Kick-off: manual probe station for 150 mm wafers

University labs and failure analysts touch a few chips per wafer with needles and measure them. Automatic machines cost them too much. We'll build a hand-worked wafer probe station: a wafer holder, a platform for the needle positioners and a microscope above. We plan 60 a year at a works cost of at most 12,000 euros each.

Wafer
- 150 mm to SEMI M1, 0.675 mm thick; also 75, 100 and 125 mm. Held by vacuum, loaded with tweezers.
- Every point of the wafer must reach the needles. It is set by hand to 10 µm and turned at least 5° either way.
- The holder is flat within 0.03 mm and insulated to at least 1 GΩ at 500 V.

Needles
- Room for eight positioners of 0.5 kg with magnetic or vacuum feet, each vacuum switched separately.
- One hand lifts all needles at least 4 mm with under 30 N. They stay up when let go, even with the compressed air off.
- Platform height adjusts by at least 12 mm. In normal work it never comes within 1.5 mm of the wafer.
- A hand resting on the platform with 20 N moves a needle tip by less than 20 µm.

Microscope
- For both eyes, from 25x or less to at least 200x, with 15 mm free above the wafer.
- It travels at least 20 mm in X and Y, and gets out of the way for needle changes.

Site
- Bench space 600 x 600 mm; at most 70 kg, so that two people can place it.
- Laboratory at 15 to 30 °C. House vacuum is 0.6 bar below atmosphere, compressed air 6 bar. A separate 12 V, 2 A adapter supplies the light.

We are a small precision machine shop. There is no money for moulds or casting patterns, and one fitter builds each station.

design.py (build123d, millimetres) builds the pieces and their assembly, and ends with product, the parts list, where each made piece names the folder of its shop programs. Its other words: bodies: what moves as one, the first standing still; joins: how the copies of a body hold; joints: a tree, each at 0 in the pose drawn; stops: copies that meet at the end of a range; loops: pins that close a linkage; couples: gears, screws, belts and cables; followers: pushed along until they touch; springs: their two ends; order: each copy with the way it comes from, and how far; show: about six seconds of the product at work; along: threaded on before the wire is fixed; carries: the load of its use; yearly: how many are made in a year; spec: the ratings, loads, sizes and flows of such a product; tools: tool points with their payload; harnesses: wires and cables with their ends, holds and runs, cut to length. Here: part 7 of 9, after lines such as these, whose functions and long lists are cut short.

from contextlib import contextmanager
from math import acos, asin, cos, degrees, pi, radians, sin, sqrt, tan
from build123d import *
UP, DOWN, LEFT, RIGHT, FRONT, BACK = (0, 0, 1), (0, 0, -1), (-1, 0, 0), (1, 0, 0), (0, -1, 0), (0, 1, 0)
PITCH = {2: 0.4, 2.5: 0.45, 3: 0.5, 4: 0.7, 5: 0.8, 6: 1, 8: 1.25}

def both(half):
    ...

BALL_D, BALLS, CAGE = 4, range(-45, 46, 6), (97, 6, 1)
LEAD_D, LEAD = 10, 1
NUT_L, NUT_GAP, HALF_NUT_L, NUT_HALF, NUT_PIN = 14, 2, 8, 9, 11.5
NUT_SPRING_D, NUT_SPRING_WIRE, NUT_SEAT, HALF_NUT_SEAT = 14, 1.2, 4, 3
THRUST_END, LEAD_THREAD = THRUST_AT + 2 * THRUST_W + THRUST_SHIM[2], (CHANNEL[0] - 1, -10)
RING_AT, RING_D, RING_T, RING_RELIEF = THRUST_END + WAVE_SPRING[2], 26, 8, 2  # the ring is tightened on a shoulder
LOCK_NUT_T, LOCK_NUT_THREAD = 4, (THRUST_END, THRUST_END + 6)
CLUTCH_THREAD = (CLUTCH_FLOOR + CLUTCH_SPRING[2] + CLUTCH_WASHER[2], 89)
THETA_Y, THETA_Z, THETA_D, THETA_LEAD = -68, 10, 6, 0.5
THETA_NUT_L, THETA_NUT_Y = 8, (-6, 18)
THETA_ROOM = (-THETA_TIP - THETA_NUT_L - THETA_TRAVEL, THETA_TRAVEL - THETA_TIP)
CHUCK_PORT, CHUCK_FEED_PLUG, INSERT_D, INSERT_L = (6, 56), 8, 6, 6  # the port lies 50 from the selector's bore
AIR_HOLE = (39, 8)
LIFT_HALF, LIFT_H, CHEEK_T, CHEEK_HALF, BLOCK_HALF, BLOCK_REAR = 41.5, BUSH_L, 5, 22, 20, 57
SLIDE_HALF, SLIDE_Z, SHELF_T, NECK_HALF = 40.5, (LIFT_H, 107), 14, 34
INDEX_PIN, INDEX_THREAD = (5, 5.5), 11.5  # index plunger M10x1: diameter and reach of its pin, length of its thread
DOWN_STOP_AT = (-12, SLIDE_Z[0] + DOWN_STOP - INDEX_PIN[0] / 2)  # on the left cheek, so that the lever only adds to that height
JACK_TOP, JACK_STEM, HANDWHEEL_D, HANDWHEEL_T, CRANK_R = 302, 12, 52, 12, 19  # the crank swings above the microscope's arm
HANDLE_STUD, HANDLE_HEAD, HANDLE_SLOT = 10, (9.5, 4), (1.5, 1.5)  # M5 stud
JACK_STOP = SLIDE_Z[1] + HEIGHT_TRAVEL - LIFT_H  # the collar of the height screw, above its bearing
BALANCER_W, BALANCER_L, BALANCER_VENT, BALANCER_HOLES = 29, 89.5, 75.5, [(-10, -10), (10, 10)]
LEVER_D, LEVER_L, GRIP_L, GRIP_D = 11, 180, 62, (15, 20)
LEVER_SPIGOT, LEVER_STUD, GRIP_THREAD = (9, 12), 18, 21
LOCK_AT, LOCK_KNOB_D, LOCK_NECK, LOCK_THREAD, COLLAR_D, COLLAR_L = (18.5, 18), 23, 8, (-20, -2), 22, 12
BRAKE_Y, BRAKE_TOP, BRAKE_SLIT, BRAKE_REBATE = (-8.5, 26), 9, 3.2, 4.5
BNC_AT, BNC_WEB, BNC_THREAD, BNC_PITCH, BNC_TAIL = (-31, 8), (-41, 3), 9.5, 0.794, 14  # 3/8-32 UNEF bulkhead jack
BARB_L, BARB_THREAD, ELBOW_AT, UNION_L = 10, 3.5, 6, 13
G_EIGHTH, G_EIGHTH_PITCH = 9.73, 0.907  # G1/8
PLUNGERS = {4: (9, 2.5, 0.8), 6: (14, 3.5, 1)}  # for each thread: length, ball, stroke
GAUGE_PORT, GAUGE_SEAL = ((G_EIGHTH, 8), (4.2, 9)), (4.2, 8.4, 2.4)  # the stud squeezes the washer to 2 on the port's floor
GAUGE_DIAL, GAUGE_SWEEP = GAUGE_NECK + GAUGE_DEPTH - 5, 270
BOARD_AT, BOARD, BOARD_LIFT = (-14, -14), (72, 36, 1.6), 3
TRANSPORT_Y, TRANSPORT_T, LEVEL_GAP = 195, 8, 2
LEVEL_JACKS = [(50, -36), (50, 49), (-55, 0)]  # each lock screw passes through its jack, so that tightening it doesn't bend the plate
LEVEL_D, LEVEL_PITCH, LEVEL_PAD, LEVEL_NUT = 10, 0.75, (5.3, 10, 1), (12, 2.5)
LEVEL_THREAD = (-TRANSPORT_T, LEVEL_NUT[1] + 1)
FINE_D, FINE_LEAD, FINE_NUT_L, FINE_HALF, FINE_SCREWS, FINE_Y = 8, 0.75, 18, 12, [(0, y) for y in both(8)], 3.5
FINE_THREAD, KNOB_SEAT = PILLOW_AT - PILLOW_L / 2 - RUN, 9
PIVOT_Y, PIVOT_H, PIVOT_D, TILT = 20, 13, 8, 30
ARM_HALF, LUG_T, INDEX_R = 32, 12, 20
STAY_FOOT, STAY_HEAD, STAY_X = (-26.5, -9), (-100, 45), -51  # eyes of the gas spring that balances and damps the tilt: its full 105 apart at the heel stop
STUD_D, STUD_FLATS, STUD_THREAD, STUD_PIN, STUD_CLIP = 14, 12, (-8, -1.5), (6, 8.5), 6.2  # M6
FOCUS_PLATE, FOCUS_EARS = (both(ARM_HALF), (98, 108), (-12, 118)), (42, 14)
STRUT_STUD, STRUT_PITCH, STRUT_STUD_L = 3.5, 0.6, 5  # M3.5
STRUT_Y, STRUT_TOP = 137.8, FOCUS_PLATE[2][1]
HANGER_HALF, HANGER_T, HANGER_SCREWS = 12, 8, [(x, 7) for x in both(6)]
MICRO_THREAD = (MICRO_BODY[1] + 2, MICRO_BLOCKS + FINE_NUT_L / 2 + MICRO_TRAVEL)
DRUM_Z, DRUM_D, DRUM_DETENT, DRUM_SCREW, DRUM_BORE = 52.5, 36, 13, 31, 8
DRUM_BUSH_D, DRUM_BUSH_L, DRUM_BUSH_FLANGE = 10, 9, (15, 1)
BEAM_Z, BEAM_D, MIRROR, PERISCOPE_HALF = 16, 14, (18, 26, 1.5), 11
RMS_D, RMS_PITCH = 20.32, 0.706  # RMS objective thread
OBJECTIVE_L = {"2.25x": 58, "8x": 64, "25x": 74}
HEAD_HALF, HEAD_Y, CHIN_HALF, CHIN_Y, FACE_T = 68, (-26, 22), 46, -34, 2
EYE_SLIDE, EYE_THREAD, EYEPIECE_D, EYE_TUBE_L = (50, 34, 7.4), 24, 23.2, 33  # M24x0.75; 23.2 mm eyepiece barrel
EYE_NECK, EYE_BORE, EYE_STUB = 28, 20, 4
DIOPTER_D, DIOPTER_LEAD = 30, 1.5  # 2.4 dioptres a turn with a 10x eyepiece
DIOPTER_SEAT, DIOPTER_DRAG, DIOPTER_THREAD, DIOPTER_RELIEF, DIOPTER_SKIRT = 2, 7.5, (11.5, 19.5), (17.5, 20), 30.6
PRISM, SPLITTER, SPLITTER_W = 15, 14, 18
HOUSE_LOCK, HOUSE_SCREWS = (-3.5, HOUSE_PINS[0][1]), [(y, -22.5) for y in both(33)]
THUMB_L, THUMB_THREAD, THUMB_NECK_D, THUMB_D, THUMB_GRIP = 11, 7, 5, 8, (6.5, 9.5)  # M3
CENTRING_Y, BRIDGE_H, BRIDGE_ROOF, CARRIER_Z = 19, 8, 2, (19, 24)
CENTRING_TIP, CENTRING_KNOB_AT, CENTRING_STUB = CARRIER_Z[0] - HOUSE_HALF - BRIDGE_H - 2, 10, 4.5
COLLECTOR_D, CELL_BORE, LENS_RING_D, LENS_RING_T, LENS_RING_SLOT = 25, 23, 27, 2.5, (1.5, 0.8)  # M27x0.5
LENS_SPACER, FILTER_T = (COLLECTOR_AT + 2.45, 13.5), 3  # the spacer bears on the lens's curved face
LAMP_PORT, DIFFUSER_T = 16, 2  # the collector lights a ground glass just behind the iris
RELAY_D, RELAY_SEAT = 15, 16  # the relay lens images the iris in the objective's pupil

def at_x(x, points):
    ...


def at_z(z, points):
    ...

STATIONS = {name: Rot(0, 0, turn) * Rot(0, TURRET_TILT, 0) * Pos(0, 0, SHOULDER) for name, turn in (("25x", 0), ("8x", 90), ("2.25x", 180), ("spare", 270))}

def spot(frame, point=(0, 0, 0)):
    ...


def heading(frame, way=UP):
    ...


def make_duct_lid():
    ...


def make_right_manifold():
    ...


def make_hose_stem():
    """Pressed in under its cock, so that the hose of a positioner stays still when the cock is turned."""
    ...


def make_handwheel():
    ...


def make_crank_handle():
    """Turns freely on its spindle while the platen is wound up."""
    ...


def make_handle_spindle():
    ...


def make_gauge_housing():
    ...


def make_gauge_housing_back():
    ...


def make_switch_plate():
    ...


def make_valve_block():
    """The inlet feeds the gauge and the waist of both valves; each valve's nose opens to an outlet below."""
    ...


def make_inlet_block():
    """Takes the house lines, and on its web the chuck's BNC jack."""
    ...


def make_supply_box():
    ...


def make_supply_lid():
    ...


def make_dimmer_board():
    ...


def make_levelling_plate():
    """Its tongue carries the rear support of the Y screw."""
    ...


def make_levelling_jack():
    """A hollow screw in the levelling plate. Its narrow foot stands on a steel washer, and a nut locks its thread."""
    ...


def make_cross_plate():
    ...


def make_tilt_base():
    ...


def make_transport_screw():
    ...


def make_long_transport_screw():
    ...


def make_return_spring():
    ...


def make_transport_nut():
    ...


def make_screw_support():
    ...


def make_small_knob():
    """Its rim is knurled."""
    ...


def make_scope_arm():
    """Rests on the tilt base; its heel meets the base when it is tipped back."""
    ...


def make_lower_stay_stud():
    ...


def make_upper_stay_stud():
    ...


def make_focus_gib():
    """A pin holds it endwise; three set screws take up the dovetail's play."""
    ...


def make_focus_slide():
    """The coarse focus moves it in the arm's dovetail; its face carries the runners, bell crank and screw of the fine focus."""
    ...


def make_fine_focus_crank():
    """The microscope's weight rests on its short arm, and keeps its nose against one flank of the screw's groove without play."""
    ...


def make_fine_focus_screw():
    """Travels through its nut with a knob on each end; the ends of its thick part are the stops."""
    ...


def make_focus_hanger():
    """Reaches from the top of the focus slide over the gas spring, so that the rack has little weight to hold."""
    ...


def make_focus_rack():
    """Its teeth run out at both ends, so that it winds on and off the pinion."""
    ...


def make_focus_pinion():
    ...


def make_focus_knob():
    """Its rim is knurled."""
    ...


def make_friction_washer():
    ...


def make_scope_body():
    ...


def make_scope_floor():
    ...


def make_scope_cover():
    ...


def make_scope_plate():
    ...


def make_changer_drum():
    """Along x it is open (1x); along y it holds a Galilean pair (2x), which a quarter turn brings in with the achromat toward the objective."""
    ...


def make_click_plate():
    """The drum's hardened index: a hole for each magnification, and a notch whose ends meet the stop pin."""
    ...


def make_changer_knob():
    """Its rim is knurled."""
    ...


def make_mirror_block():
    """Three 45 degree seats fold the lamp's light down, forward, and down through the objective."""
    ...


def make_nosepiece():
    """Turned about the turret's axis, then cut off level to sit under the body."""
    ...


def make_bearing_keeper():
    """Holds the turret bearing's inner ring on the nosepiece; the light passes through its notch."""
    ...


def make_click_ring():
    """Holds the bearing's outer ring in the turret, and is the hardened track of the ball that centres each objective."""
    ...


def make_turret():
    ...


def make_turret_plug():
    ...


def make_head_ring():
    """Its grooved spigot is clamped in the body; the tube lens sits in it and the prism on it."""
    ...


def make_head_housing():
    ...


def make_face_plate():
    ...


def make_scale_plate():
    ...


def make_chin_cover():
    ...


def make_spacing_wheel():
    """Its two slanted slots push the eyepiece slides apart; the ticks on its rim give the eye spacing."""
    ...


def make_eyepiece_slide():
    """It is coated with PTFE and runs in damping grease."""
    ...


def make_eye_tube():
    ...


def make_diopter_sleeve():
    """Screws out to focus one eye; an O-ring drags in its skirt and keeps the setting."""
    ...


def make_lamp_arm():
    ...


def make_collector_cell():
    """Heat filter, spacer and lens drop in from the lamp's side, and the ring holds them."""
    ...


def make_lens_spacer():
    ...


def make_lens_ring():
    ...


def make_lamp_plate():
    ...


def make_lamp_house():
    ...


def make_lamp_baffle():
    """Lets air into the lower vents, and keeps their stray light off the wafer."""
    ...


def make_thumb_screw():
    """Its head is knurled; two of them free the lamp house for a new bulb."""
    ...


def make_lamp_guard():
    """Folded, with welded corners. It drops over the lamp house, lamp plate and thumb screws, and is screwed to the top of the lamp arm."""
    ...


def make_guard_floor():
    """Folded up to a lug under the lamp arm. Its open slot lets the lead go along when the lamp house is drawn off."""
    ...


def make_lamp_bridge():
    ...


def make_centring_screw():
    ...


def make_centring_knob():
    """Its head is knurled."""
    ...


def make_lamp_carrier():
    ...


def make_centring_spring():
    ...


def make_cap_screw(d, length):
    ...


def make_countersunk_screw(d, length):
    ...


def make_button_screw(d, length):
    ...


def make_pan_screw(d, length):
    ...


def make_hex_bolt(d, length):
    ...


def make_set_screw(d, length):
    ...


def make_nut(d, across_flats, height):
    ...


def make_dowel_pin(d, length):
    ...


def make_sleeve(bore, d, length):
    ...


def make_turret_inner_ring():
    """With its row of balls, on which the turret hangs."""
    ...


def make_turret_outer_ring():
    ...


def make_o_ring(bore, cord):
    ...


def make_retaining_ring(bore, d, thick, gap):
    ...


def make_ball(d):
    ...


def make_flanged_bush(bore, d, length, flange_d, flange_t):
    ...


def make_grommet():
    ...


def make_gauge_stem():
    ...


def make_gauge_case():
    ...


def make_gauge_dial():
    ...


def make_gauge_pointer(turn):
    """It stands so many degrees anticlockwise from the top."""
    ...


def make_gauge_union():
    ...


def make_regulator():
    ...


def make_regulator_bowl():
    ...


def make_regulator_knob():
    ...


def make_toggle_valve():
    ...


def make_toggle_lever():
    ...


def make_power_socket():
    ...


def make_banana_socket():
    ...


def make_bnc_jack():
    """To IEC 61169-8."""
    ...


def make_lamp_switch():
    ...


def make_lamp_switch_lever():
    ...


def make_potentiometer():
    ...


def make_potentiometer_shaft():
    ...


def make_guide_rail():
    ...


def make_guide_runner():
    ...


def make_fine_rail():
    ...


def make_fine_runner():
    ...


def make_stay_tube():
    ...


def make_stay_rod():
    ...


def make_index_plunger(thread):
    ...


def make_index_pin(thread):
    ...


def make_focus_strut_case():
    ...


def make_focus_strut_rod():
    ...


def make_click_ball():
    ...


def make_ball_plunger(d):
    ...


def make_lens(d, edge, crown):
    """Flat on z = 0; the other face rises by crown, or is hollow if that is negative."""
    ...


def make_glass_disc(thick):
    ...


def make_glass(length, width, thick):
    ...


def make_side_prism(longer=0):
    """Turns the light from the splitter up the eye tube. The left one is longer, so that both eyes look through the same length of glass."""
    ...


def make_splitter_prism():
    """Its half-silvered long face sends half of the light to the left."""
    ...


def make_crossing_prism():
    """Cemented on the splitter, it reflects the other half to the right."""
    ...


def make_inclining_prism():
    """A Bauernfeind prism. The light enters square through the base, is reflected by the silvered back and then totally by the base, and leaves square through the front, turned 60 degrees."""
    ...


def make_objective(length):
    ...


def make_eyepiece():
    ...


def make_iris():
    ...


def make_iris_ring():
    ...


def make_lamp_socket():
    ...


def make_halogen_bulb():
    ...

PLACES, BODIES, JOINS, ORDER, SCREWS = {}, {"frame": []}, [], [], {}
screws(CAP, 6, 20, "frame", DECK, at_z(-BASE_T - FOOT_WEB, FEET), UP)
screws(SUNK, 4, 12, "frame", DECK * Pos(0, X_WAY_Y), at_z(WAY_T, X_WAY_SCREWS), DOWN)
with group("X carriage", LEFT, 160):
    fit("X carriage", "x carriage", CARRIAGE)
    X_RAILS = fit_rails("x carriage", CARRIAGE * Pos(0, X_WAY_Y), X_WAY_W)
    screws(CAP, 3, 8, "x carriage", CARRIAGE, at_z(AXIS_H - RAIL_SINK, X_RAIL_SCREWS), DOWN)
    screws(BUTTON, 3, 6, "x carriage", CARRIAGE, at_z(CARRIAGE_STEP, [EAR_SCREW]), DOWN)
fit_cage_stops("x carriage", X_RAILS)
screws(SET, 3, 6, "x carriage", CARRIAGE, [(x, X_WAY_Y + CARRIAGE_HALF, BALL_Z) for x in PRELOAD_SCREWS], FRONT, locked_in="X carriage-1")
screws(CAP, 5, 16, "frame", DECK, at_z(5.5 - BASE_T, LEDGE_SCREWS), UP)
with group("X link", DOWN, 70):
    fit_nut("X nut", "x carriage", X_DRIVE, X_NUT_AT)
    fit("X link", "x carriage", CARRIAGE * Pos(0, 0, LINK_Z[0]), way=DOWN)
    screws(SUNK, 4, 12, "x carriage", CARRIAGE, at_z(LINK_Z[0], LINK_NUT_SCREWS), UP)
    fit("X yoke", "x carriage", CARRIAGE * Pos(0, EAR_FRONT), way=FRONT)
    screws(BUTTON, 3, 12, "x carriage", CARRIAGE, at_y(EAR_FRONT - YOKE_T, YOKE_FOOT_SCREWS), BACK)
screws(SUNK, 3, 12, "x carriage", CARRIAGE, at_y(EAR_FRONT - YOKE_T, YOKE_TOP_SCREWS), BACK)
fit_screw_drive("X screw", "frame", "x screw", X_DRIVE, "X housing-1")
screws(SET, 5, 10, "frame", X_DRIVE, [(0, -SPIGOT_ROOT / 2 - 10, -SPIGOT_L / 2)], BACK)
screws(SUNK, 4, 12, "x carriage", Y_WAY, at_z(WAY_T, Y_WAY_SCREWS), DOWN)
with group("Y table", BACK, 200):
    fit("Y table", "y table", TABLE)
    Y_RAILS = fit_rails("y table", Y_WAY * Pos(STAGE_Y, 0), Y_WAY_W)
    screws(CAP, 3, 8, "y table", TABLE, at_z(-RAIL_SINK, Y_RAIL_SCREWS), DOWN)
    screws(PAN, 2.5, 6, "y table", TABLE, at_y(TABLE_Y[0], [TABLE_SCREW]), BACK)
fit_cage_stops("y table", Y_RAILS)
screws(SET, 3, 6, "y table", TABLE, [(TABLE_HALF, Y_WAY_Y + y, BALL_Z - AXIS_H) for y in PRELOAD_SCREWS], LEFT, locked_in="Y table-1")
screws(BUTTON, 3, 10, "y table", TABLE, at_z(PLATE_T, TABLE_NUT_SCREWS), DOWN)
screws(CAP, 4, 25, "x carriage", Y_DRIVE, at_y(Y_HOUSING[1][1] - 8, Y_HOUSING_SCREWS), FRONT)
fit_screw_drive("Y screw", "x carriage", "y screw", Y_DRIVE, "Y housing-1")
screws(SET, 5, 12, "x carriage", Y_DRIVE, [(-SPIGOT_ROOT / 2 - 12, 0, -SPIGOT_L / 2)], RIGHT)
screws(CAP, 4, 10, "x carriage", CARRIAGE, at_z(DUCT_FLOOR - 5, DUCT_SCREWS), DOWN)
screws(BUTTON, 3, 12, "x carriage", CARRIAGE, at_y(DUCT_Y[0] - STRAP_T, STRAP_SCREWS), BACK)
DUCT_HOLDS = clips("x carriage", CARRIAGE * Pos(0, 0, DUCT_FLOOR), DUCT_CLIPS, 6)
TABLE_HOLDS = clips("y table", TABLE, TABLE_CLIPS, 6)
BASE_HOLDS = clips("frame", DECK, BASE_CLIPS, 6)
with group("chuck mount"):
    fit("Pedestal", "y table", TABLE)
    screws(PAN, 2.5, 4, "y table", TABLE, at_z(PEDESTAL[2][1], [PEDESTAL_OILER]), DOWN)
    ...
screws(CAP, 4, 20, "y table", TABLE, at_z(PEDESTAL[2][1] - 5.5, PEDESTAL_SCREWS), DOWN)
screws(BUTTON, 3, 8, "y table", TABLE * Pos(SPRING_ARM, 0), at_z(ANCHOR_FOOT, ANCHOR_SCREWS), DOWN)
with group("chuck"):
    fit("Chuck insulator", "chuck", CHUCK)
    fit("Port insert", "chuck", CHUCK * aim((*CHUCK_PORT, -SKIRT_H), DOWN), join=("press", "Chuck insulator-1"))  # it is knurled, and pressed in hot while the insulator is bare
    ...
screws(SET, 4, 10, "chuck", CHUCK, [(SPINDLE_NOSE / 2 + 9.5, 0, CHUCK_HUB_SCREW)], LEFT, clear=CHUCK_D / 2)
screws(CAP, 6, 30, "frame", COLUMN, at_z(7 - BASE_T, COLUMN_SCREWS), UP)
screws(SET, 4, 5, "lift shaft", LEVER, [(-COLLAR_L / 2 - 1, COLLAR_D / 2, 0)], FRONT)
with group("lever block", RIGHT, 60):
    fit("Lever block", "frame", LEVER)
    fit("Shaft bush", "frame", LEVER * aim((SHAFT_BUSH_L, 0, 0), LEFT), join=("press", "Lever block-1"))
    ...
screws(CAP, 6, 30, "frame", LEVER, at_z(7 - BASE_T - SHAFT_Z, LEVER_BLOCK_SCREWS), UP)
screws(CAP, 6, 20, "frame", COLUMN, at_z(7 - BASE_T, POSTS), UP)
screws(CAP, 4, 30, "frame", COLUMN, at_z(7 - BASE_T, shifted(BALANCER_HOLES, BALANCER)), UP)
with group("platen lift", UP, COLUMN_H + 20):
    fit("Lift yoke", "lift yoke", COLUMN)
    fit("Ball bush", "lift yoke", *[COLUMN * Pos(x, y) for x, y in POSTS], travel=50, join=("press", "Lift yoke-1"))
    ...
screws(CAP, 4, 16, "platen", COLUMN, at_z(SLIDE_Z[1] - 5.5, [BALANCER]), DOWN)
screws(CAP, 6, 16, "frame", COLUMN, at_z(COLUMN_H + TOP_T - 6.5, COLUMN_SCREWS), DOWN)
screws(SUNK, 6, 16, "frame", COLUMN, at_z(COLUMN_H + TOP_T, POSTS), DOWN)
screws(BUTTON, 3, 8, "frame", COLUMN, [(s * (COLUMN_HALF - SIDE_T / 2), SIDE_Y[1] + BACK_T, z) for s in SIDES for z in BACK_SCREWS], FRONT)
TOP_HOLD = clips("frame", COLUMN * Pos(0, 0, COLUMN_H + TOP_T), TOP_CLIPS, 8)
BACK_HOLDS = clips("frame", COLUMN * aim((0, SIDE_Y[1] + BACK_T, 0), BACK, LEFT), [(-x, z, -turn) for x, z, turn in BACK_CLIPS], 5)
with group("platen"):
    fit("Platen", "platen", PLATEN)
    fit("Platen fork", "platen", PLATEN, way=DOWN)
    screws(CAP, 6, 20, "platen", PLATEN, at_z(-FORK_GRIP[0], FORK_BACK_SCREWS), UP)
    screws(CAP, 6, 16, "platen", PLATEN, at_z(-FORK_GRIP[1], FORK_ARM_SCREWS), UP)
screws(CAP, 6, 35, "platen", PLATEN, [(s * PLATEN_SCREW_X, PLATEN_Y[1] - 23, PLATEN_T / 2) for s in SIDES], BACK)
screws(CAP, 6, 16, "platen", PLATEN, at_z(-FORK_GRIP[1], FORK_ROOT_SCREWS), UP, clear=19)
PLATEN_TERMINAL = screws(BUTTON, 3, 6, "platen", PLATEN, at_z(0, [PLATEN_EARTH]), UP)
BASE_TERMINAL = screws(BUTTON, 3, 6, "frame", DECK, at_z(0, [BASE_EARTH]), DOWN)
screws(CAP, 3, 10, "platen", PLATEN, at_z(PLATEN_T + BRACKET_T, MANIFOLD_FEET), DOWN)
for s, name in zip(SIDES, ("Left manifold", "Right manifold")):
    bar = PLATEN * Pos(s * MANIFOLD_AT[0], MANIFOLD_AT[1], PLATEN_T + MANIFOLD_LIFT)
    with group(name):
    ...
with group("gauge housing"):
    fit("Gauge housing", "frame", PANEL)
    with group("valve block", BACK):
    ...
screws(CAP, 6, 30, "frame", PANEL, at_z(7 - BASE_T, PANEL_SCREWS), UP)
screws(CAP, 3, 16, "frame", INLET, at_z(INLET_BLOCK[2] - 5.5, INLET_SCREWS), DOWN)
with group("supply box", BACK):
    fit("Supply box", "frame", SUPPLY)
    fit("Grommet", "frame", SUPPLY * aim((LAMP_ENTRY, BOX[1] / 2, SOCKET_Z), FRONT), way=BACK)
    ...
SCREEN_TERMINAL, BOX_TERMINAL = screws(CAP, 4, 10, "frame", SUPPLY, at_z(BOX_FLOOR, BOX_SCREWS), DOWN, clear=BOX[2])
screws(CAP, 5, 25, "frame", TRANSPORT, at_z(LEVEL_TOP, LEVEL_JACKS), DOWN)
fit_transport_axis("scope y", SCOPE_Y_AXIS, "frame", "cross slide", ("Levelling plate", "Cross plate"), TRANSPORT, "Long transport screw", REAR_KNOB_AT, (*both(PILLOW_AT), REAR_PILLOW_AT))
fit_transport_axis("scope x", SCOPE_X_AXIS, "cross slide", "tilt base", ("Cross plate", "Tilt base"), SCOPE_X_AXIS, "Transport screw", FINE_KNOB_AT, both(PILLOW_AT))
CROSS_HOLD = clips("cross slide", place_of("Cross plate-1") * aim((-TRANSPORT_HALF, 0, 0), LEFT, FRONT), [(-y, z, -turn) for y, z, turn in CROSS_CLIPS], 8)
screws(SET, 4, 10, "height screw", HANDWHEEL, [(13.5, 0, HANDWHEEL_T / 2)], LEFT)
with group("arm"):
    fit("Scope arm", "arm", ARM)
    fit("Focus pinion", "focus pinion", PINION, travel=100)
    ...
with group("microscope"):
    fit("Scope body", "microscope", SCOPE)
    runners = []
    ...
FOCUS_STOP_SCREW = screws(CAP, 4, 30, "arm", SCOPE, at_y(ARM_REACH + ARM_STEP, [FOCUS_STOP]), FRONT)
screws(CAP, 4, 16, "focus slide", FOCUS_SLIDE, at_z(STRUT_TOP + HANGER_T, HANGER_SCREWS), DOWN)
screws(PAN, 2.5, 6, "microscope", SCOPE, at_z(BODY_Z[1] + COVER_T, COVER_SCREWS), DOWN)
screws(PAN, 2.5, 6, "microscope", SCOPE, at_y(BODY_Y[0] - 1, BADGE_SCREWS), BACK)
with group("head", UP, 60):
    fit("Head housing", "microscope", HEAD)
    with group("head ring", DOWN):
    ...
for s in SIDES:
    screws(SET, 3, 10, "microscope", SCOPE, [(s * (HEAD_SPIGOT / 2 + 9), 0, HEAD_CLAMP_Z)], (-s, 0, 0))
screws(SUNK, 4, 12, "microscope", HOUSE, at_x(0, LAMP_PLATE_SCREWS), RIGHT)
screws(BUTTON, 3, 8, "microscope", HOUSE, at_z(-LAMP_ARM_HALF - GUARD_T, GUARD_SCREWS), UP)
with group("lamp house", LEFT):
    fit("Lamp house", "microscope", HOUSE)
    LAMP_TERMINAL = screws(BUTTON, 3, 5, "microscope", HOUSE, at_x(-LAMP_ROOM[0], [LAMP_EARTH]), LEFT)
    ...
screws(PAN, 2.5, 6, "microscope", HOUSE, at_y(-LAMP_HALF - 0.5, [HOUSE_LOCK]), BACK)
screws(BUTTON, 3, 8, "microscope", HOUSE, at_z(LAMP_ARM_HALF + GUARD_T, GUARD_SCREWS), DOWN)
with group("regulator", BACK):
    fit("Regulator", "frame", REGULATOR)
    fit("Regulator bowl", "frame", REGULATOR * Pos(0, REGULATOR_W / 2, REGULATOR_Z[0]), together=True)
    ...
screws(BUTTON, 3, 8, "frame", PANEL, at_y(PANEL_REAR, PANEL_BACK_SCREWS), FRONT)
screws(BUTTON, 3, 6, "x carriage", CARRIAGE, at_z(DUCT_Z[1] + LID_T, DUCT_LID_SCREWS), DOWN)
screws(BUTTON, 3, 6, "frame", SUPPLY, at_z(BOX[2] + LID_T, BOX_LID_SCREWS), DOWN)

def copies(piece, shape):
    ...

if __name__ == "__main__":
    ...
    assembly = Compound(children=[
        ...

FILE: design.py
        *copies("Hose stem", make_hose_stem()),  # Hose stem
        *copies("Right manifold", make_right_manifold()),  # Right manifold
        *copies("Gauge housing", make_gauge_housing()),  # Gauge housing
        *copies("Valve block", make_valve_block()),  # Valve block
        *copies("Switch plate", make_switch_plate()),  # Switch plate
        *copies("Toggle valve", make_toggle_valve()),  # Toggle valve
        *copies("Toggle lever", make_toggle_lever()),  # Toggle lever
        *copies("Inlet block", make_inlet_block()),  # Inlet block
        *copies("Supply box", make_supply_box()),  # Supply box
        *copies("Grommet", make_grommet()),  # Grommet
        *copies("Power socket", make_power_socket()),  # Power socket
        *copies("Chuck jack", make_bnc_jack()),  # Chuck jack
        *copies("Jack nut", make_nut(BNC_THREAD, 12.7, 2.4)),  # Jack nut
        *copies("Earth socket", make_banana_socket()),  # Earth socket
        *copies("Lamp switch", make_lamp_switch()),  # Lamp switch
        *copies("Lamp switch lever", make_lamp_switch_lever()),  # Lamp switch lever
        *copies("Switch nut", make_nut(6, 8, 2)),  # Switch nut
        *copies("Potentiometer", make_potentiometer()),  # Potentiometer
        *copies("Potentiometer shaft", make_potentiometer_shaft()),  # Potentiometer shaft
        *copies("Panel nut", make_nut(7, 10, 2)),  # Panel nut
        *copies("Small knob", make_small_knob()),  # Small knob
        *copies("Board spacer", make_sleeve(3.2, 6, BOARD_LIFT)),  # Board spacer
        *copies("Dimmer board", make_dimmer_board()),  # Dimmer board
        *copies("Levelling plate", make_levelling_plate()),  # Levelling plate
        *copies("Levelling jack", make_levelling_jack()),  # Levelling jack
        *copies("Levelling nut", make_nut(LEVEL_D, *LEVEL_NUT)),  # Levelling nut
        *copies("Washer M5", make_sleeve(*LEVEL_PAD)),  # Washer M5
        *copies("Guide rail", make_guide_rail()),  # Guide rail
        *copies("Guide runner", make_guide_runner()),  # Guide runner
        *copies("Transport screw", make_transport_screw()),  # Transport screw
        *copies("Long transport screw", make_long_transport_screw()),  # Long transport screw
        *copies("Return spring", make_return_spring()),  # Return spring
        *copies("Transport nut", make_transport_nut()),  # Transport nut
        *copies("Screw support", make_screw_support()),  # Screw support
        *copies("Cross plate", make_cross_plate()),  # Cross plate
        *copies("Tilt base", make_tilt_base()),  # Tilt base
        *copies("Handwheel", make_handwheel()),  # Handwheel
        *copies("Crank handle", make_crank_handle()),  # Crank handle
        *copies("Handle spindle", make_handle_spindle()),  # Handle spindle
        *copies("Scope arm", make_scope_arm()),  # Scope arm
        *copies("Focus pinion", make_focus_pinion()),  # Focus pinion
        *copies("Friction washer", make_friction_washer()),  # Friction washer
        *copies("Wave washer", make_sleeve(8.4, 16, 0.5)),  # Wave washer
        *copies("Focus knob", make_focus_knob()),  # Focus knob
        *copies("Focus gib", make_focus_gib()),  # Focus gib
        *copies("Dowel pin 3x12", make_dowel_pin(3, 12)),  # Dowel pin 3x12
        *copies("Nut M3", make_nut(3, 5.5, 2.4)),  # Nut M3
        *copies("Dowel pin 8x90", make_dowel_pin(8, 90)),  # Dowel pin 8x90
        *copies("Index plunger", make_index_plunger(INDEX_THREAD)),  # Index plunger
        *copies("Index pin", make_index_pin(INDEX_THREAD)),  # Index pin
        *copies("Lower stay stud", make_lower_stay_stud()),  # Lower stay stud
        *copies("Upper stay stud", make_upper_stay_stud()),  # Upper stay stud
        *copies("Tilt stay rod", make_stay_rod()),  # Tilt stay rod
        *copies("Tilt stay tube", make_stay_tube()),  # Tilt stay tube
        *copies("E-clip 5", make_retaining_ring(5, 11, 0.7, 4.11)),  # E-clip 5
        *copies("Scope body", make_scope_body()),  # Scope body
        *copies("Focus slide", make_focus_slide()),  # Focus slide
        *copies("Fine rail", make_fine_rail()),  # Fine rail
        *copies("Fine runner", make_fine_runner()),  # Fine runner
        *copies("Fine focus crank", make_fine_focus_crank()),  # Fine focus crank
        *copies("Fine focus screw", make_fine_focus_screw()),  # Fine focus screw
        *copies("Dowel pin 5x20", make_dowel_pin(5, 20)),  # Dowel pin 5x20
        *copies("Focus hanger", make_focus_hanger()),  # Focus hanger
        *copies("Focus strut case", make_focus_strut_case()),  # Focus strut case
        *copies("Focus strut rod", make_focus_strut_rod()),  # Focus strut rod
        *copies("Focus rack", make_focus_rack()),  # Focus rack
        *copies("Lamp arm", make_lamp_arm()),  # Lamp arm
        *copies("Iris", make_iris()),  # Iris
        *copies("Iris ring", make_iris_ring()),  # Iris ring
        *copies("Collector cell", make_collector_cell()),  # Collector cell
        *copies("Heat filter", make_glass_disc(FILTER_T)),  # Heat filter
        *copies("Lens spacer", make_lens_spacer()),  # Lens spacer
        *copies("Collector lens", make_lens(COLLECTOR_D, 1, 7)),  # Collector lens
        *copies("Lens ring", make_lens_ring()),  # Lens ring
        *copies("Diffuser", make_glass_disc(DIFFUSER_T)),  # Diffuser
        *copies("Relay lens", make_lens(RELAY_D, 2, 1.1)),  # Relay lens
        *copies("Drum bush", make_flanged_bush(DRUM_BORE, DRUM_BUSH_D, DRUM_BUSH_L, *DRUM_BUSH_FLANGE)),  # Drum bush
        *copies("Changer drum", make_changer_drum()),  # Changer drum

        *copies("Click plate", make_click_plate()),  # Click plate
        *copies("Changer achromat", make_lens(12.5, 2.9, 0.7)),  # Changer achromat
        *copies("Changer concave lens", make_lens(12, 3.5, -1.5)),  # Changer concave lens
        *copies("Changer knob", make_changer_knob()),  # Changer knob
        *copies("Detent plunger", make_ball_plunger(4)),  # Detent plunger
        *copies("Detent ball", make_ball(PLUNGERS[4][1])),  # Detent ball
        *copies("Scope floor", make_scope_floor()),  # Scope floor
        *copies("Nosepiece", make_nosepiece()),  # Nosepiece
        *copies("Mirror block", make_mirror_block()),  # Mirror block
        *copies("Half mirror", make_glass(*MIRROR)),  # Half mirror
        *copies("Fold mirror", make_glass(*MIRROR)),  # Fold mirror
        *copies("Bearing 6709 outer", make_turret_outer_ring()),  # Bearing 6709 outer
        *copies("Bearing 6709 inner", make_turret_inner_ring()),  # Bearing 6709 inner
        *copies("Click ring", make_click_ring()),  # Click ring
        *copies("Bearing keeper", make_bearing_keeper()),  # Bearing keeper
        *copies("Turret", make_turret()),  # Turret
        *copies("Click plunger", make_ball_plunger(6)),  # Click plunger
        *copies("Click ball", make_click_ball()),  # Click ball
        *copies("Objective 2.25x", make_objective(OBJECTIVE_L["2.25x"])),  # Objective 2.25x
        *copies("Objective 2.25x lens", make_lens(15, 3, 0.5)),  # Objective 2.25x lens
        *copies("Objective 8x", make_objective(OBJECTIVE_L["8x"])),  # Objective 8x
        *copies("Objective 8x lens", make_lens(15, 3, 0.5)),  # Objective 8x lens
        *copies("Objective 25x", make_objective(OBJECTIVE_L["25x"])),  # Objective 25x
        *copies("Objective 25x lens", make_lens(15, 3, 0.5)),  # Objective 25x lens
        *copies("Turret plug", make_turret_plug()),  # Turret plug
        *copies("Scope cover", make_scope_cover()),  # Scope cover
        *copies("Scope plate", make_scope_plate()),  # Scope plate
        *copies("Head housing", make_head_housing()),  # Head housing
        *copies("Head ring", make_head_ring()),  # Head ring
        *copies("Tube lens", make_lens(20, 4, 0.7)),  # Tube lens
        *copies("Inclining prism", make_inclining_prism()),  # Inclining prism
        *copies("Splitter prism", make_splitter_prism()),  # Splitter prism
        *copies("Crossing prism", make_crossing_prism()),  # Crossing prism
        *copies("Eyepiece slide", make_eyepiece_slide()),  # Eyepiece slide
        *copies("Side prism", make_side_prism()),  # Side prism
        *copies("Long side prism", make_side_prism(SPLITTER)),  # Long side prism
        *copies("Dowel pin 5x16", make_dowel_pin(5, 16)),  # Dowel pin 5x16
        *copies("Spacing wheel", make_spacing_wheel()),  # Spacing wheel
        *copies("Chin cover", make_chin_cover()),  # Chin cover
        *copies("Face plate", make_face_plate()),  # Face plate
        *copies("Scale plate", make_scale_plate()),  # Scale plate
        *copies("Eye tube", make_eye_tube()),  # Eye tube
        *copies("O-ring 29x1", make_o_ring(29, 1)),  # O-ring 29x1
        *copies("Diopter sleeve", make_diopter_sleeve()),  # Diopter sleeve
        *copies("Eyepiece", make_eyepiece()),  # Eyepiece
        *copies("Eyepiece lens", make_lens(18, 3, 1.5)),  # Eyepiece lens
        *copies("Lamp plate", make_lamp_plate()),  # Lamp plate
        *copies("Lamp house", make_lamp_house()),  # Lamp house
        *copies("Lamp baffle", make_lamp_baffle()),  # Lamp baffle
        *copies("Thumb screw", make_thumb_screw()),  # Thumb screw
        *copies("Lamp guard", make_lamp_guard()),  # Lamp guard
        *copies("Guard floor", make_guard_floor()),  # Guard floor
        *copies("Lamp carrier", make_lamp_carrier()),  # Lamp carrier
        *copies("Lamp socket", make_lamp_socket()),  # Lamp socket
        *copies("Halogen bulb", make_halogen_bulb()),  # Halogen bulb
        *copies("Centring spring", make_centring_spring()),  # Centring spring
        *copies("Lamp bridge", make_lamp_bridge()),  # Lamp bridge
        *copies("Centring screw", make_centring_screw()),  # Centring screw
        *copies("Centring knob", make_centring_knob()),  # Centring knob
        *copies("E-clip 2.3", make_retaining_ring(2.3, 6, 0.6, 1.94)),  # E-clip 2.3
        *copies("Regulator", make_regulator()),  # Regulator
        *copies("Regulator bowl", make_regulator_bowl()),  # Regulator bowl
        *copies("Regulator knob", make_regulator_knob()),  # Regulator knob
        *copies("Gauge housing back", make_gauge_housing_back()),  # Gauge housing back
        *copies("Vacuum gauge stem", make_gauge_stem()),  # Vacuum gauge stem
        *copies("Vacuum gauge case", make_gauge_case()),  # Vacuum gauge case
        *copies("Vacuum gauge dial", make_gauge_dial()),  # Vacuum gauge dial
        *copies("Vacuum gauge pointer", make_gauge_pointer(-GAUGE_SWEEP / 2)),  # Vacuum gauge pointer
        *copies("Air gauge stem", make_gauge_stem()),  # Air gauge stem
        *copies("Air gauge case", make_gauge_case()),  # Air gauge case
        *copies("Air gauge dial", make_gauge_dial()),  # Air gauge dial
        *copies("Air gauge pointer", make_gauge_pointer(GAUGE_SWEEP / 2)),  # Air gauge pointer
        *copies("Gauge union", make_gauge_union()),  # Gauge union
        *copies("Gauge seal", make_sleeve(*GAUGE_SEAL)),  # Gauge seal
        *copies("Duct lid", make_duct_lid()),  # Duct lid
        *copies("Supply lid", make_supply_lid()),  # Supply lid
        *copies("Button screw M3x5", make_button_screw(3, 5)),  # Button screw M3x5
        *copies("Button screw M3x6", make_button_screw(3, 6)),  # Button screw M3x6
        *copies("Button screw M3x8", make_button_screw(3, 8)),  # Button screw M3x8
        *copies("Button screw M3x10", make_button_screw(3, 10)),  # Button screw M3x10
        *copies("Button screw M3x12", make_button_screw(3, 12)),  # Button screw M3x12
        *copies("Button screw M3x20", make_button_screw(3, 20)),  # Button screw M3x20
        *copies("Button screw M4x6", make_button_screw(4, 6)),  # Button screw M4x6
        *copies("Button screw M4x16", make_button_screw(4, 16)),  # Button screw M4x16
        *copies("Cap screw M2x12", make_cap_screw(2, 12)),  # Cap screw M2x12
        *copies("Cap screw M3x8", make_cap_screw(3, 8)),  # Cap screw M3x8
        *copies("Cap screw M3x10", make_cap_screw(3, 10)),  # Cap screw M3x10
        *copies("Cap screw M3x16", make_cap_screw(3, 16)),  # Cap screw M3x16
        *copies("Cap screw M4x10", make_cap_screw(4, 10)),  # Cap screw M4x10
        *copies("Cap screw M4x12", make_cap_screw(4, 12)),  # Cap screw M4x12
        *copies("Cap screw M4x16", make_cap_screw(4, 16)),  # Cap screw M4x16
        *copies("Cap screw M4x20", make_cap_screw(4, 20)),  # Cap screw M4x20
        *copies("Cap screw M4x25", make_cap_screw(4, 25)),  # Cap screw M4x25
        *copies("Cap screw M4x30", make_cap_screw(4, 30)),  # Cap screw M4x30
        *copies("Cap screw M5x10", make_cap_screw(5, 10)),  # Cap screw M5x10
        *copies("Cap screw M5x16", make_cap_screw(5, 16)),  # Cap screw M5x16
        *copies("Cap screw M5x20", make_cap_screw(5, 20)),  # Cap screw M5x20
        *copies("Cap screw M5x25", make_cap_screw(5, 25)),  # Cap screw M5x25
        *copies("Cap screw M6x16", make_cap_screw(6, 16)),  # Cap screw M6x16
        *copies("Cap screw M6x20", make_cap_screw(6, 20)),  # Cap screw M6x20
        *copies("Cap screw M6x30", make_cap_screw(6, 30)),  # Cap screw M6x30
        *copies("Cap screw M6x35", make_cap_screw(6, 35)),  # Cap screw M6x35
        *copies("Countersunk screw M3x6", make_countersunk_screw(3, 6)),  # Countersunk screw M3x6
        *copies("Countersunk screw M3x8", make_countersunk_screw(3, 8)),  # Countersunk screw M3x8
        *copies("Countersunk screw M3x10", make_countersunk_screw(3, 10)),  # Countersunk screw M3x10
        *copies("Countersunk screw M3x12", make_countersunk_screw(3, 12)),  # Countersunk screw M3x12
        *copies("Countersunk screw M4x12", make_countersunk_screw(4, 12)),  # Countersunk screw M4x12
        *copies("Countersunk screw M6x16", make_countersunk_screw(6, 16)),  # Countersunk screw M6x16
        *copies("Hex bolt M4x16", make_hex_bolt(4, 16)),  # Hex bolt M4x16
        *copies("Pan screw M2x10", make_pan_screw(2, 10)),  # Pan screw M2x10
        *copies("Pan screw M2x12", make_pan_screw(2, 12)),  # Pan screw M2x12
        *copies("Pan screw M2.5x4", make_pan_screw(2.5, 4)),  # Pan screw M2.5x4
        *copies("Pan screw M2.5x6", make_pan_screw(2.5, 6)),  # Pan screw M2.5x6
        *copies("Pan screw M3x10", make_pan_screw(3, 10)),  # Pan screw M3x10
        *copies("Set screw M3x3", make_set_screw(3, 3)),  # Set screw M3x3
        *copies("Set screw M3x4", make_set_screw(3, 4)),  # Set screw M3x4
        *copies("Set screw M3x6", make_set_screw(3, 6)),  # Set screw M3x6
        *copies("Set screw M3x10", make_set_screw(3, 10)),  # Set screw M3x10
        *copies("Set screw M3x14", make_set_screw(3, 14)),  # Set screw M3x14
        *copies("Set screw M4x5", make_set_screw(4, 5)),  # Set screw M4x5
        *copies("Set screw M4x8", make_set_screw(4, 8)),  # Set screw M4x8
        *copies("Set screw M4x10", make_set_screw(4, 10)),  # Set screw M4x10
        *copies("Set screw M5x10", make_set_screw(5, 10)),  # Set screw M5x10
        *copies("Set screw M5x12", make_set_screw(5, 12)),  # Set screw M5x12
        *copies("Set screw M6x6", make_set_screw(6, 6)),  # Set screw M6x6
        *copies("Set screw M8x8", make_set_screw(8, 8)),  # Set screw M8x8
    ])


# ---------------------------------------------------------------- product

ALU, SHEET, BRASS, BRONZE = "aluminium 6061-T6", "aluminium 5052-H32", "brass C360", "bronze CuSn12"
MILD, STAINLESS, TOOL_STEEL, ALLOY_STEEL = "mild steel S235", "stainless steel 303", "tool steel O1", "alloy steel 42CrMo4"
BLACK, CRINKLE, BRIGHT, OXIDE = "#1e2022 anodised aluminium", "#26282b paint", "#dfe3e6 anodised aluminium", "blackened steel"


def made(material, finish, *threads):
    return {"material": material, "finish": finish, **({"threads": list(threads)} if threads else {})}


def bought(name, material, finish, grams, *threads):
    return {"bought": name, "grams": grams, **made(material, finish, *threads)}


def male(d, pitch, start, end):
    return {"male": True, "d": d, "pitch": pitch, "from": [0, 0, start], "to": [0, 0, end]}


def female(d, pitch, point, way, depth):
    return {"male": False, "d": d, "pitch": pitch, "from": list(point), "to": [p + w * depth for p, w in zip(point, way)]}


LEAD_NUT = female(LEAD_D, LEAD, (0, 0, 0), UP, NUT_L - NUT_SEAT)
BARB_STUD = male(5, PITCH[5], 0, -BARB_THREAD)
CYLINDER = "compact air cylinder, bore 16, stroke 60, low friction, 7 bar"
GAS_SPRING = "micro gas spring 3/8, stroke 50, length 132, 55 N, M3.5 studs"
TILT_STAY = "gas spring with eyes 6/15, stroke 20, length 105, 350 N"
FILTER_REGULATOR = "miniature filter regulator, M5 ports, 0.3 to 4 bar, relieving"
TOGGLE_VALVE = "3/2 toggle cartridge valve for vacuum, M8x0.75, detented"
LAMP_SWITCH = "toggle switch M6, on-off, SPST, 3 A 250 V, 5 A 28 V DC"
PROFILE_RAIL = "profile rail and carriage miniature 12, long, 80 long, 3.72 kN"
FINE_PROFILE_RAIL = "profile rail and carriage miniature 9, long, 70 long, 2.55 kN"
BINOCULAR_SPLITTER = "cemented binocular splitter prism (Jentzsch) 14 mm, 50/50"
INDEX_PLUNGER, BALL_PLUNGER, DIMMER_POT = "index plunger M10x1, pin 5, with spring", "ball plunger M4x9, with spring", "potentiometer 16 mm, 50k linear"
CLICK_PLUNGER = "ball plunger M6 x 14, slot, steel, 7 to 14 N"
LONG_PLUNGER = "index plunger M10x1, long thread, hardened pin 5, with spring"
IRIS, EYEPIECE, TURRET_RACE = "iris diaphragm 30, 1 to 18 mm, with friction lever", "wide-field eyepiece 10x, barrel 23.2", "thin section ball bearing 6709, 45 x 55 x 6"

PIECES = {
    "Base": made(ALU, BLACK),
    "X way plate": made(TOOL_STEEL, "#5a473d blackened steel"),
    "Y way plate": made(TOOL_STEEL, "#5a473d blackened steel"),
    "Stage rail": made(TOOL_STEEL, "ground steel"),
    "Cage stop": made("stainless steel 304", "stainless steel"),
    "Ball cage": {**made("brass C260", "brass"), "set": True},
    "X carriage": made(ALU, BLACK),
    "Y table": made(ALU, BLACK),
    "X yoke": made(MILD, "#3d3733 blackened steel"),
    "X link": made(MILD, OXIDE),
    "X housing": made(ALU, BLACK),
    "Y housing": made(ALU, BLACK),
    "Stage plate": made(SHEET, "#2f3d4d paint"),
    "Drive barrel": made(ALU, BRIGHT, female(RING_D, 1, (0, 0, RING_AT + RING_RELIEF), UP, RING_T + 1 - RING_RELIEF)),
    "Bearing ring": made(BRASS, "brass", male(RING_D, 1, 0, RING_T)),
    "Lead screw": made(STAINLESS, "stainless steel", male(LEAD_D, LEAD, *LEAD_THREAD), male(8, 1, *LOCK_NUT_THREAD), male(6, PITCH[6], *CLUTCH_THREAD)),
    "Clutch hub": made(BRONZE, "bronze"),
    "Drive knob": made(ALU, BRIGHT),
    "X nut": made(BRONZE, "bronze", LEAD_NUT),
    "Y nut": made(BRONZE, "#4a443c bronze", LEAD_NUT),
    "Backlash nut": made(BRONZE, "bronze", female(LEAD_D, LEAD, (0, 0, HALF_NUT_L), DOWN, HALF_NUT_L - HALF_NUT_SEAT)),
    "Backlash spring": made("spring steel", "steel"),
    "Hose duct": made(ALU, BLACK),
    "Duct strap": made(SHEET, BLACK),
    "Duct lid": made(SHEET, BLACK),
    "Pedestal": made(ALU, BLACK),
    "Theta screw": made(STAINLESS, "stainless steel", male(THETA_D, THETA_LEAD, THETA_ROOM[0] + 1, THETA_ROOM[1] - 0.2)),
    "Theta nut": made(BRASS, "brass", female(THETA_D, THETA_LEAD, (0, 0, 0), RIGHT, THETA_NUT_L)),
    "Theta arm": made("stainless steel 304", "stainless steel"),
    "Spring anchor": made(ALU, BRIGHT),
    "Spring post": made(STAINLESS, "stainless steel"),
    "Theta spring": made("spring steel", "steel"),
    "Rotary base": made(ALU, BLACK),
    "Chuck spindle": made(STAINLESS, "stainless steel"),
    "Chuck hub": made(ALU, BLACK),
    "Chuck insulator": made("acetal (POM)", "black plastic"),
    "Chuck top": made(BRASS, "#c4822f gold"),
    "Zone selector": made(BRASS, "#2b2926 brass"),
    "Platen": made(MILD, "#b48f63 nickel"),
    "Platen fork": made(MILD, "#55585a blackened steel"),
    "Left manifold": made(ALU, BLACK),
    "Right manifold": made(ALU, BLACK),
    "Manifold bracket": made(MILD, OXIDE),
    "Vacuum cock": made(BRASS, "brass"),
    "Hose stem": made(BRASS, "brass"),
    "Column side": made(ALU, BLACK),
    "Column top": made(ALU, BLACK),
    "Column back": made(SHEET, BLACK),
    "Guide post": made("hardened shaft steel", "ground steel"),
    "Lift shaft": made(STAINLESS, "stainless steel"),
    "Lift cam": made("case-hardening steel 16MnCr5", "ground steel"),
    "Lift yoke": made(ALU, BLACK),
    "Jack keeper": made(MILD, OXIDE),
    "Left cheek": made(MILD, OXIDE, female(10, 1, (0, *DOWN_STOP_AT), LEFT, CHEEK_T)),
    "Right cheek": made(MILD, OXIDE),
    "Platen carriage": made(ALU, BRIGHT),
    "Height screw": made(STAINLESS, "stainless steel", male(LEAD_D, LEAD, 0, JACK_STOP - 2.5), male(8, 1, -14, -7)),
    "Height nut": made(BRONZE, "bronze", female(LEAD_D, LEAD, (0, 0, -4), UP, SHELF_T + 4)),
    "Handwheel": made(ALU, BRIGHT, female(5, PITCH[5], (-CRANK_R, 0, 0), UP, HANDWHEEL_T)),
    "Crank handle": made("acetal (POM)", "black plastic"),
    "Handle spindle": made(STAINLESS, "stainless steel", male(5, PITCH[5], -HANDLE_STUD, -2)),
    "Lever block": made(ALU, BLACK),
    "Lever brake": made(BRONZE, "bronze", female(5, PITCH[5], (*LOCK_AT, -BRAKE_SLIT / 2), DOWN, 11)),
    "Lever hub": made(ALLOY_STEEL, OXIDE),
    "Lever": made(ALLOY_STEEL, "#9a8670 nickel", male(8, PITCH[8], LEVER_L + 2, LEVER_L + LEVER_STUD)),
    "Lever grip": made("acetal (POM)", "black plastic", female(8, PITCH[8], (0, 0, 0), UP, GRIP_THREAD)),
    "Lock screw": made(BRASS, "nickel", male(5, PITCH[5], *LOCK_THREAD)),
    "Shaft collar": made(STAINLESS, "stainless steel"),
    "Gauge housing": made(ALU, BLACK),
    "Gauge housing back": made(SHEET, BLACK),
    "Switch plate": made("stainless steel 304", "stainless steel"),
    "Valve block": made(ALU, BRIGHT),
    "Inlet block": made(ALU, BLACK),
    "Supply box": made(ALU, BLACK),
    "Supply lid": made(SHEET, BLACK),
    "Dimmer board": made("FR4", "green plastic"),
    "Levelling plate": made(ALU, BLACK, *[female(LEVEL_D, LEVEL_PITCH, p, DOWN, TRANSPORT_T) for p in at_z(0, LEVEL_JACKS)]),
    "Levelling jack": made(STAINLESS, "stainless steel", male(LEVEL_D, LEVEL_PITCH, *LEVEL_THREAD)),
    "Cross plate": made(ALU, BLACK),
    "Tilt base": made(ALU, BLACK, female(6, PITCH[6], (-ARM_HALF - LUG_T, PIVOT_Y + STAY_FOOT[0], TRANSPORT_T + PIVOT_H + STAY_FOOT[1]), RIGHT, LUG_T)),
    "Transport screw": made(STAINLESS, "stainless steel", male(FINE_D, FINE_LEAD, *both(FINE_THREAD))),
    "Long transport screw": made(STAINLESS, "stainless steel", male(FINE_D, FINE_LEAD, *both(FINE_THREAD))),
    "Return spring": made("spring steel", "steel"),
    "Transport nut": made(BRASS, "brass", female(FINE_D, FINE_LEAD, (-FINE_NUT_L / 2, 0, 0), RIGHT, FINE_NUT_L)),
    "Screw support": made(BRASS, "brass"),
    "Small knob": made(ALU, BLACK),
    "Scope arm": made(ALU, BLACK, female(6, PITCH[6], (-ARM_HALF, *STAY_HEAD), RIGHT, 9.5)),
    "Lower stay stud": made(ALLOY_STEEL, OXIDE, male(6, PITCH[6], *STUD_THREAD)),
    "Upper stay stud": made(ALLOY_STEEL, OXIDE, male(6, PITCH[6], *STUD_THREAD)),
    "Focus gib": made(BRASS, "brass"),
    "Focus slide": made(MILD, OXIDE),
    "Focus hanger": made(ALU, BLACK, female(STRUT_STUD, STRUT_PITCH, (0, STRUT_Y - FOCUS_PLATE[1][0], 0), UP, HANGER_T)),
    "Focus rack": made(BRASS, "brass"),
    "Focus pinion": made(STAINLESS, "stainless steel"),
    "Focus knob": made(ALU, BRIGHT),
    "Fine focus crank": made(BRASS, "brass"),
    "Fine focus screw": made(STAINLESS, "stainless steel", male(FINE_D, FINE_LEAD, *MICRO_THREAD)),
    "Friction washer": made(BRONZE, "bronze"),
    "Scope body": made(ALU, CRINKLE),
    "Scope floor": made(ALU, BLACK),
    "Scope cover": made(SHEET, CRINKLE),
    "Scope plate": made(SHEET, "#36313b paint"),
    "Changer drum": made(ALU, BLACK),
    "Changer knob": made(STAINLESS, "stainless steel"),
    "Mirror block": made(ALU, BLACK),
    "Nosepiece": made(ALU, BLACK),
    "Turret": made(BRASS, CRINKLE, *[female(RMS_D, RMS_PITCH, spot(station), heading(station, DOWN), 5) for station in STATIONS.values()]),
    "Click ring": made(TOOL_STEEL, OXIDE),
    "Click plate": made(TOOL_STEEL, OXIDE),
    "Bearing keeper": made(MILD, OXIDE),
    "Turret plug": made("acetal (POM)", "black plastic", male(RMS_D, RMS_PITCH, -4.5, -1.2)),
    "Head ring": made(ALU, BLACK),
    "Head housing": made(ALU, CRINKLE),
    "Face plate": made(SHEET, CRINKLE),
    "Scale plate": made(SHEET, BRIGHT),
    "Chin cover": made(SHEET, CRINKLE),
    "Spacing wheel": made("acetal (POM)", "black plastic"),
    "Eyepiece slide": made(ALU, "#26282b plastic", female(EYE_THREAD, 0.75, (0, 0, 0), DOWN, EYE_STUB + 1.3)),
    "Eye tube": made(ALU, BRIGHT, male(EYE_THREAD, 0.75, -FACE_T - 0.05 - EYE_STUB, -FACE_T - 1.25), male(DIOPTER_D, DIOPTER_LEAD, *DIOPTER_THREAD)),
    "Diopter sleeve": made(BRASS, "#dfe3e6 nickel", female(DIOPTER_D, DIOPTER_LEAD, (0, 0, DIOPTER_THREAD[0]), UP, DIOPTER_RELIEF[0] - DIOPTER_THREAD[0])),
    "Lamp arm": made(ALU, CRINKLE),
    "Collector cell": made(ALU, BLACK, female(LENS_RING_D, 0.5, (0, 0, 0), UP, LENS_RING_T)),
    "Lens spacer": made(ALU, BLACK),
    "Lens ring": made(BRASS, "brass", male(LENS_RING_D, 0.5, 0, LENS_RING_T)),
    "Lamp plate": made(ALU, "#4a4148 anodised aluminium"),
    "Lamp house": made(ALU, "#655a72 anodised aluminium", *[female(3, PITCH[3], p, LEFT, 7) for p in at_x(0, HOUSE_SCREWS)]),
    "Lamp baffle": made(ALU, BRIGHT),
    "Thumb screw": made(BRASS, "nickel", male(3, PITCH[3], -THUMB_L, THUMB_THREAD - THUMB_L)),
    "Lamp guard": made(SHEET, CRINKLE),
    "Guard floor": made(SHEET, CRINKLE),
    "Lamp bridge": made(ALU, BRIGHT),
    "Centring screw": made(STAINLESS, "stainless steel", male(3, PITCH[3], CENTRING_TIP, CENTRING_TIP + 10)),
    "Centring knob": made("acetal (POM)", "black plastic"),
    "Lamp carrier": made(ALU, "aluminium", *[female(3, PITCH[3], (0, y, 0), UP, CARRIER_Z[1] - CARRIER_Z[0]) for y in both(CENTRING_Y)]),
    "Centring spring": made("stainless steel 304", "stainless steel"),

    **SCREWS,
    **{f"Bearing {size} {ring}": {"bought": f"BEARING {size}"} for size in ("608", "625", "686") for ring in ("inner", "outer")},
    **{f"Bearing 6709 {ring}": bought(TURRET_RACE, "bearing steel", "ground steel", 12) for ring in ("inner", "outer")},
    **{f"Dowel pin {size}": {"bought": f"ISO2338 {size}"} for size in ("2x12", "3x12", "3x18", "3x20", "3x24", "5x16", "5x20", "8x90")},
    **{f"O-ring {size}": {"bought": f"ORING {size}", "material": "rubber NBR"} for size in ("3.3x1", "4x1", "5x1", "29x1")},
    "Lock nut M8x1": {"bought": "ISO4035 M8x1"},
    "Nut M3": {"bought": "ISO4032 M3"},
    "E-clip 2.3": {"bought": "DIN6799 2.3"},
    "E-clip 5": {"bought": "DIN6799 5"},
    "Power socket": {"bought": "JACK 5.5x2.1"},
    "Stiff nut M6": {"bought": "ISO7040 M6"},
    "Port insert": {"bought": f"INSERT M5x{INSERT_L}"},
    **{f"Washer M{d}": {"bought": f"ISO7089 M{d}"} for d in (4, 5, 6)},
    "Thrust washer": bought("thrust washer 16 x 24 x 1, steel-backed PTFE", "steel", "steel", 1.8),
    **{f"{place} wave spring": bought("crest-to-crest wave spring 17 x 22, free height 6, 100 N at 3", "spring steel", "steel", 1.5) for place in ("Spindle", "Bearing")},
    "Bearing shim": bought("shim ring 8 x 12 x 1", "steel", "steel", 0.5),
    "Clutch spring stack": bought("disc springs DIN 2093 C 12.5, four in series, 150 N at 1.9", "spring steel", OXIDE, 1),
    "Contact sleeve": bought("spacer sleeve 3.2 x 6 x 15, brass", "brass", "nickel", 2.6),
    "Plunger sleeve": bought("spacer sleeve 10.2 x 14 x 12, steel", "steel", OXIDE, 6.8),
    "Rubber foot": bought("rubber foot 38 x 25 with steel washer, for M6", "rubber", "black rubber", 30),
    "Stage ball": {"bought": f"BALL {BALL_D}"},
    "Gauge seal": bought("flat sealing washer for gauges G1/8, 4.2 x 8.4 x 2.4", "rubber NBR", "black rubber", 0.1),
    "Spindle bush": bought("sintered bronze flanged bush 16 x 22 x 16", "sintered bronze", "bronze", 24),
    "Bronze bush": bought("sintered bronze bush 8 x 12 x 12", "sintered bronze", "bronze", 5),
    "Shaft bush": bought("sintered bronze bush 12 x 16 x 8", "sintered bronze", "bronze", 4.7),
    "Stem bush": bought("sintered bronze bush 12 x 16 x 12", "sintered bronze", "bronze", 7),
    "Drum bush": bought("flanged plain bush 8 x 10 x 10, flange 15, plastic", "filled pa6 with solid lubricant", "dark grey plastic", 0.55),
    "Disc spring stack": bought("disc springs DIN 2093 A 8, four in series", "spring steel", OXIDE, 0.5),
    "Drag spring stack": bought("disc springs DIN 2093 A 10, two nested threes in series, 750 N at 3.2", "spring steel", OXIDE, 1.3),
    "Wave washer": {"bought": "DIN137 M8"},
    "Shim ring": bought("shim ring 5 x 8 x 0.5", "steel", "steel", 0.1),
    "Ball bush": bought("linear ball bush 20 x 32 x 42, standard, 882 N", "bearing steel", "ground steel", 87),
    "Board spacer": bought("spacer sleeve 3.2 x 6 x 3", "PA6", "white plastic", 0.1),
    "Cable clip": bought("nylon P-clip 5, for M3", "PA6", "black plastic", 0.3),

    "Grommet": bought("silicone grommet 4.5, for a hole of 8", "silicone", "black rubber", 0.4),
    "Hose barb": bought("barb fitting M5, for hose of 2.5 bore", "brass", "brass", 1.5, BARB_STUD),
    "Hose elbow": bought("barb elbow M5, adjustable, for hose of 2.5 bore", "brass", "brass", 4.5, BARB_STUD),
    "Breather": bought("sintered bronze breather M5, flat", "brass", "brass", 1.5, BARB_STUD),
    "Gauge union": bought("barb fitting G1/8 female, for hose of 2.5 bore", "brass", "brass", 13, female(G_EIGHTH, G_EIGHTH_PITCH, (0, 0, 0), UP, GAUGE_PORT[0][1])),
    "Balancer case": bought(CYLINDER, "aluminium", BRIGHT, 130, *[female(4, PITCH[4], p, UP, 12) for p in at_z(0, BALANCER_HOLES)],
                            *[female(5, PITCH[5], (-BALANCER_W / 2, 0, z), RIGHT, 5) for z in (AIR_HOLE[1], BALANCER_VENT)]),
    "Balancer rod": bought(CYLINDER, "stainless steel", "stainless steel", 36, female(4, PITCH[4], (0, 0, SLIDE_Z[1] - SHELF_T), DOWN, 10)),
    "Focus strut case": bought(GAS_SPRING, "steel", "black paint", 13, male(STRUT_STUD, STRUT_PITCH, 0, STRUT_STUD_L)),
    "Focus strut rod": bought(GAS_SPRING, "stainless steel", "stainless steel", 4, male(STRUT_STUD, STRUT_PITCH, 0, -STRUT_STUD_L)),
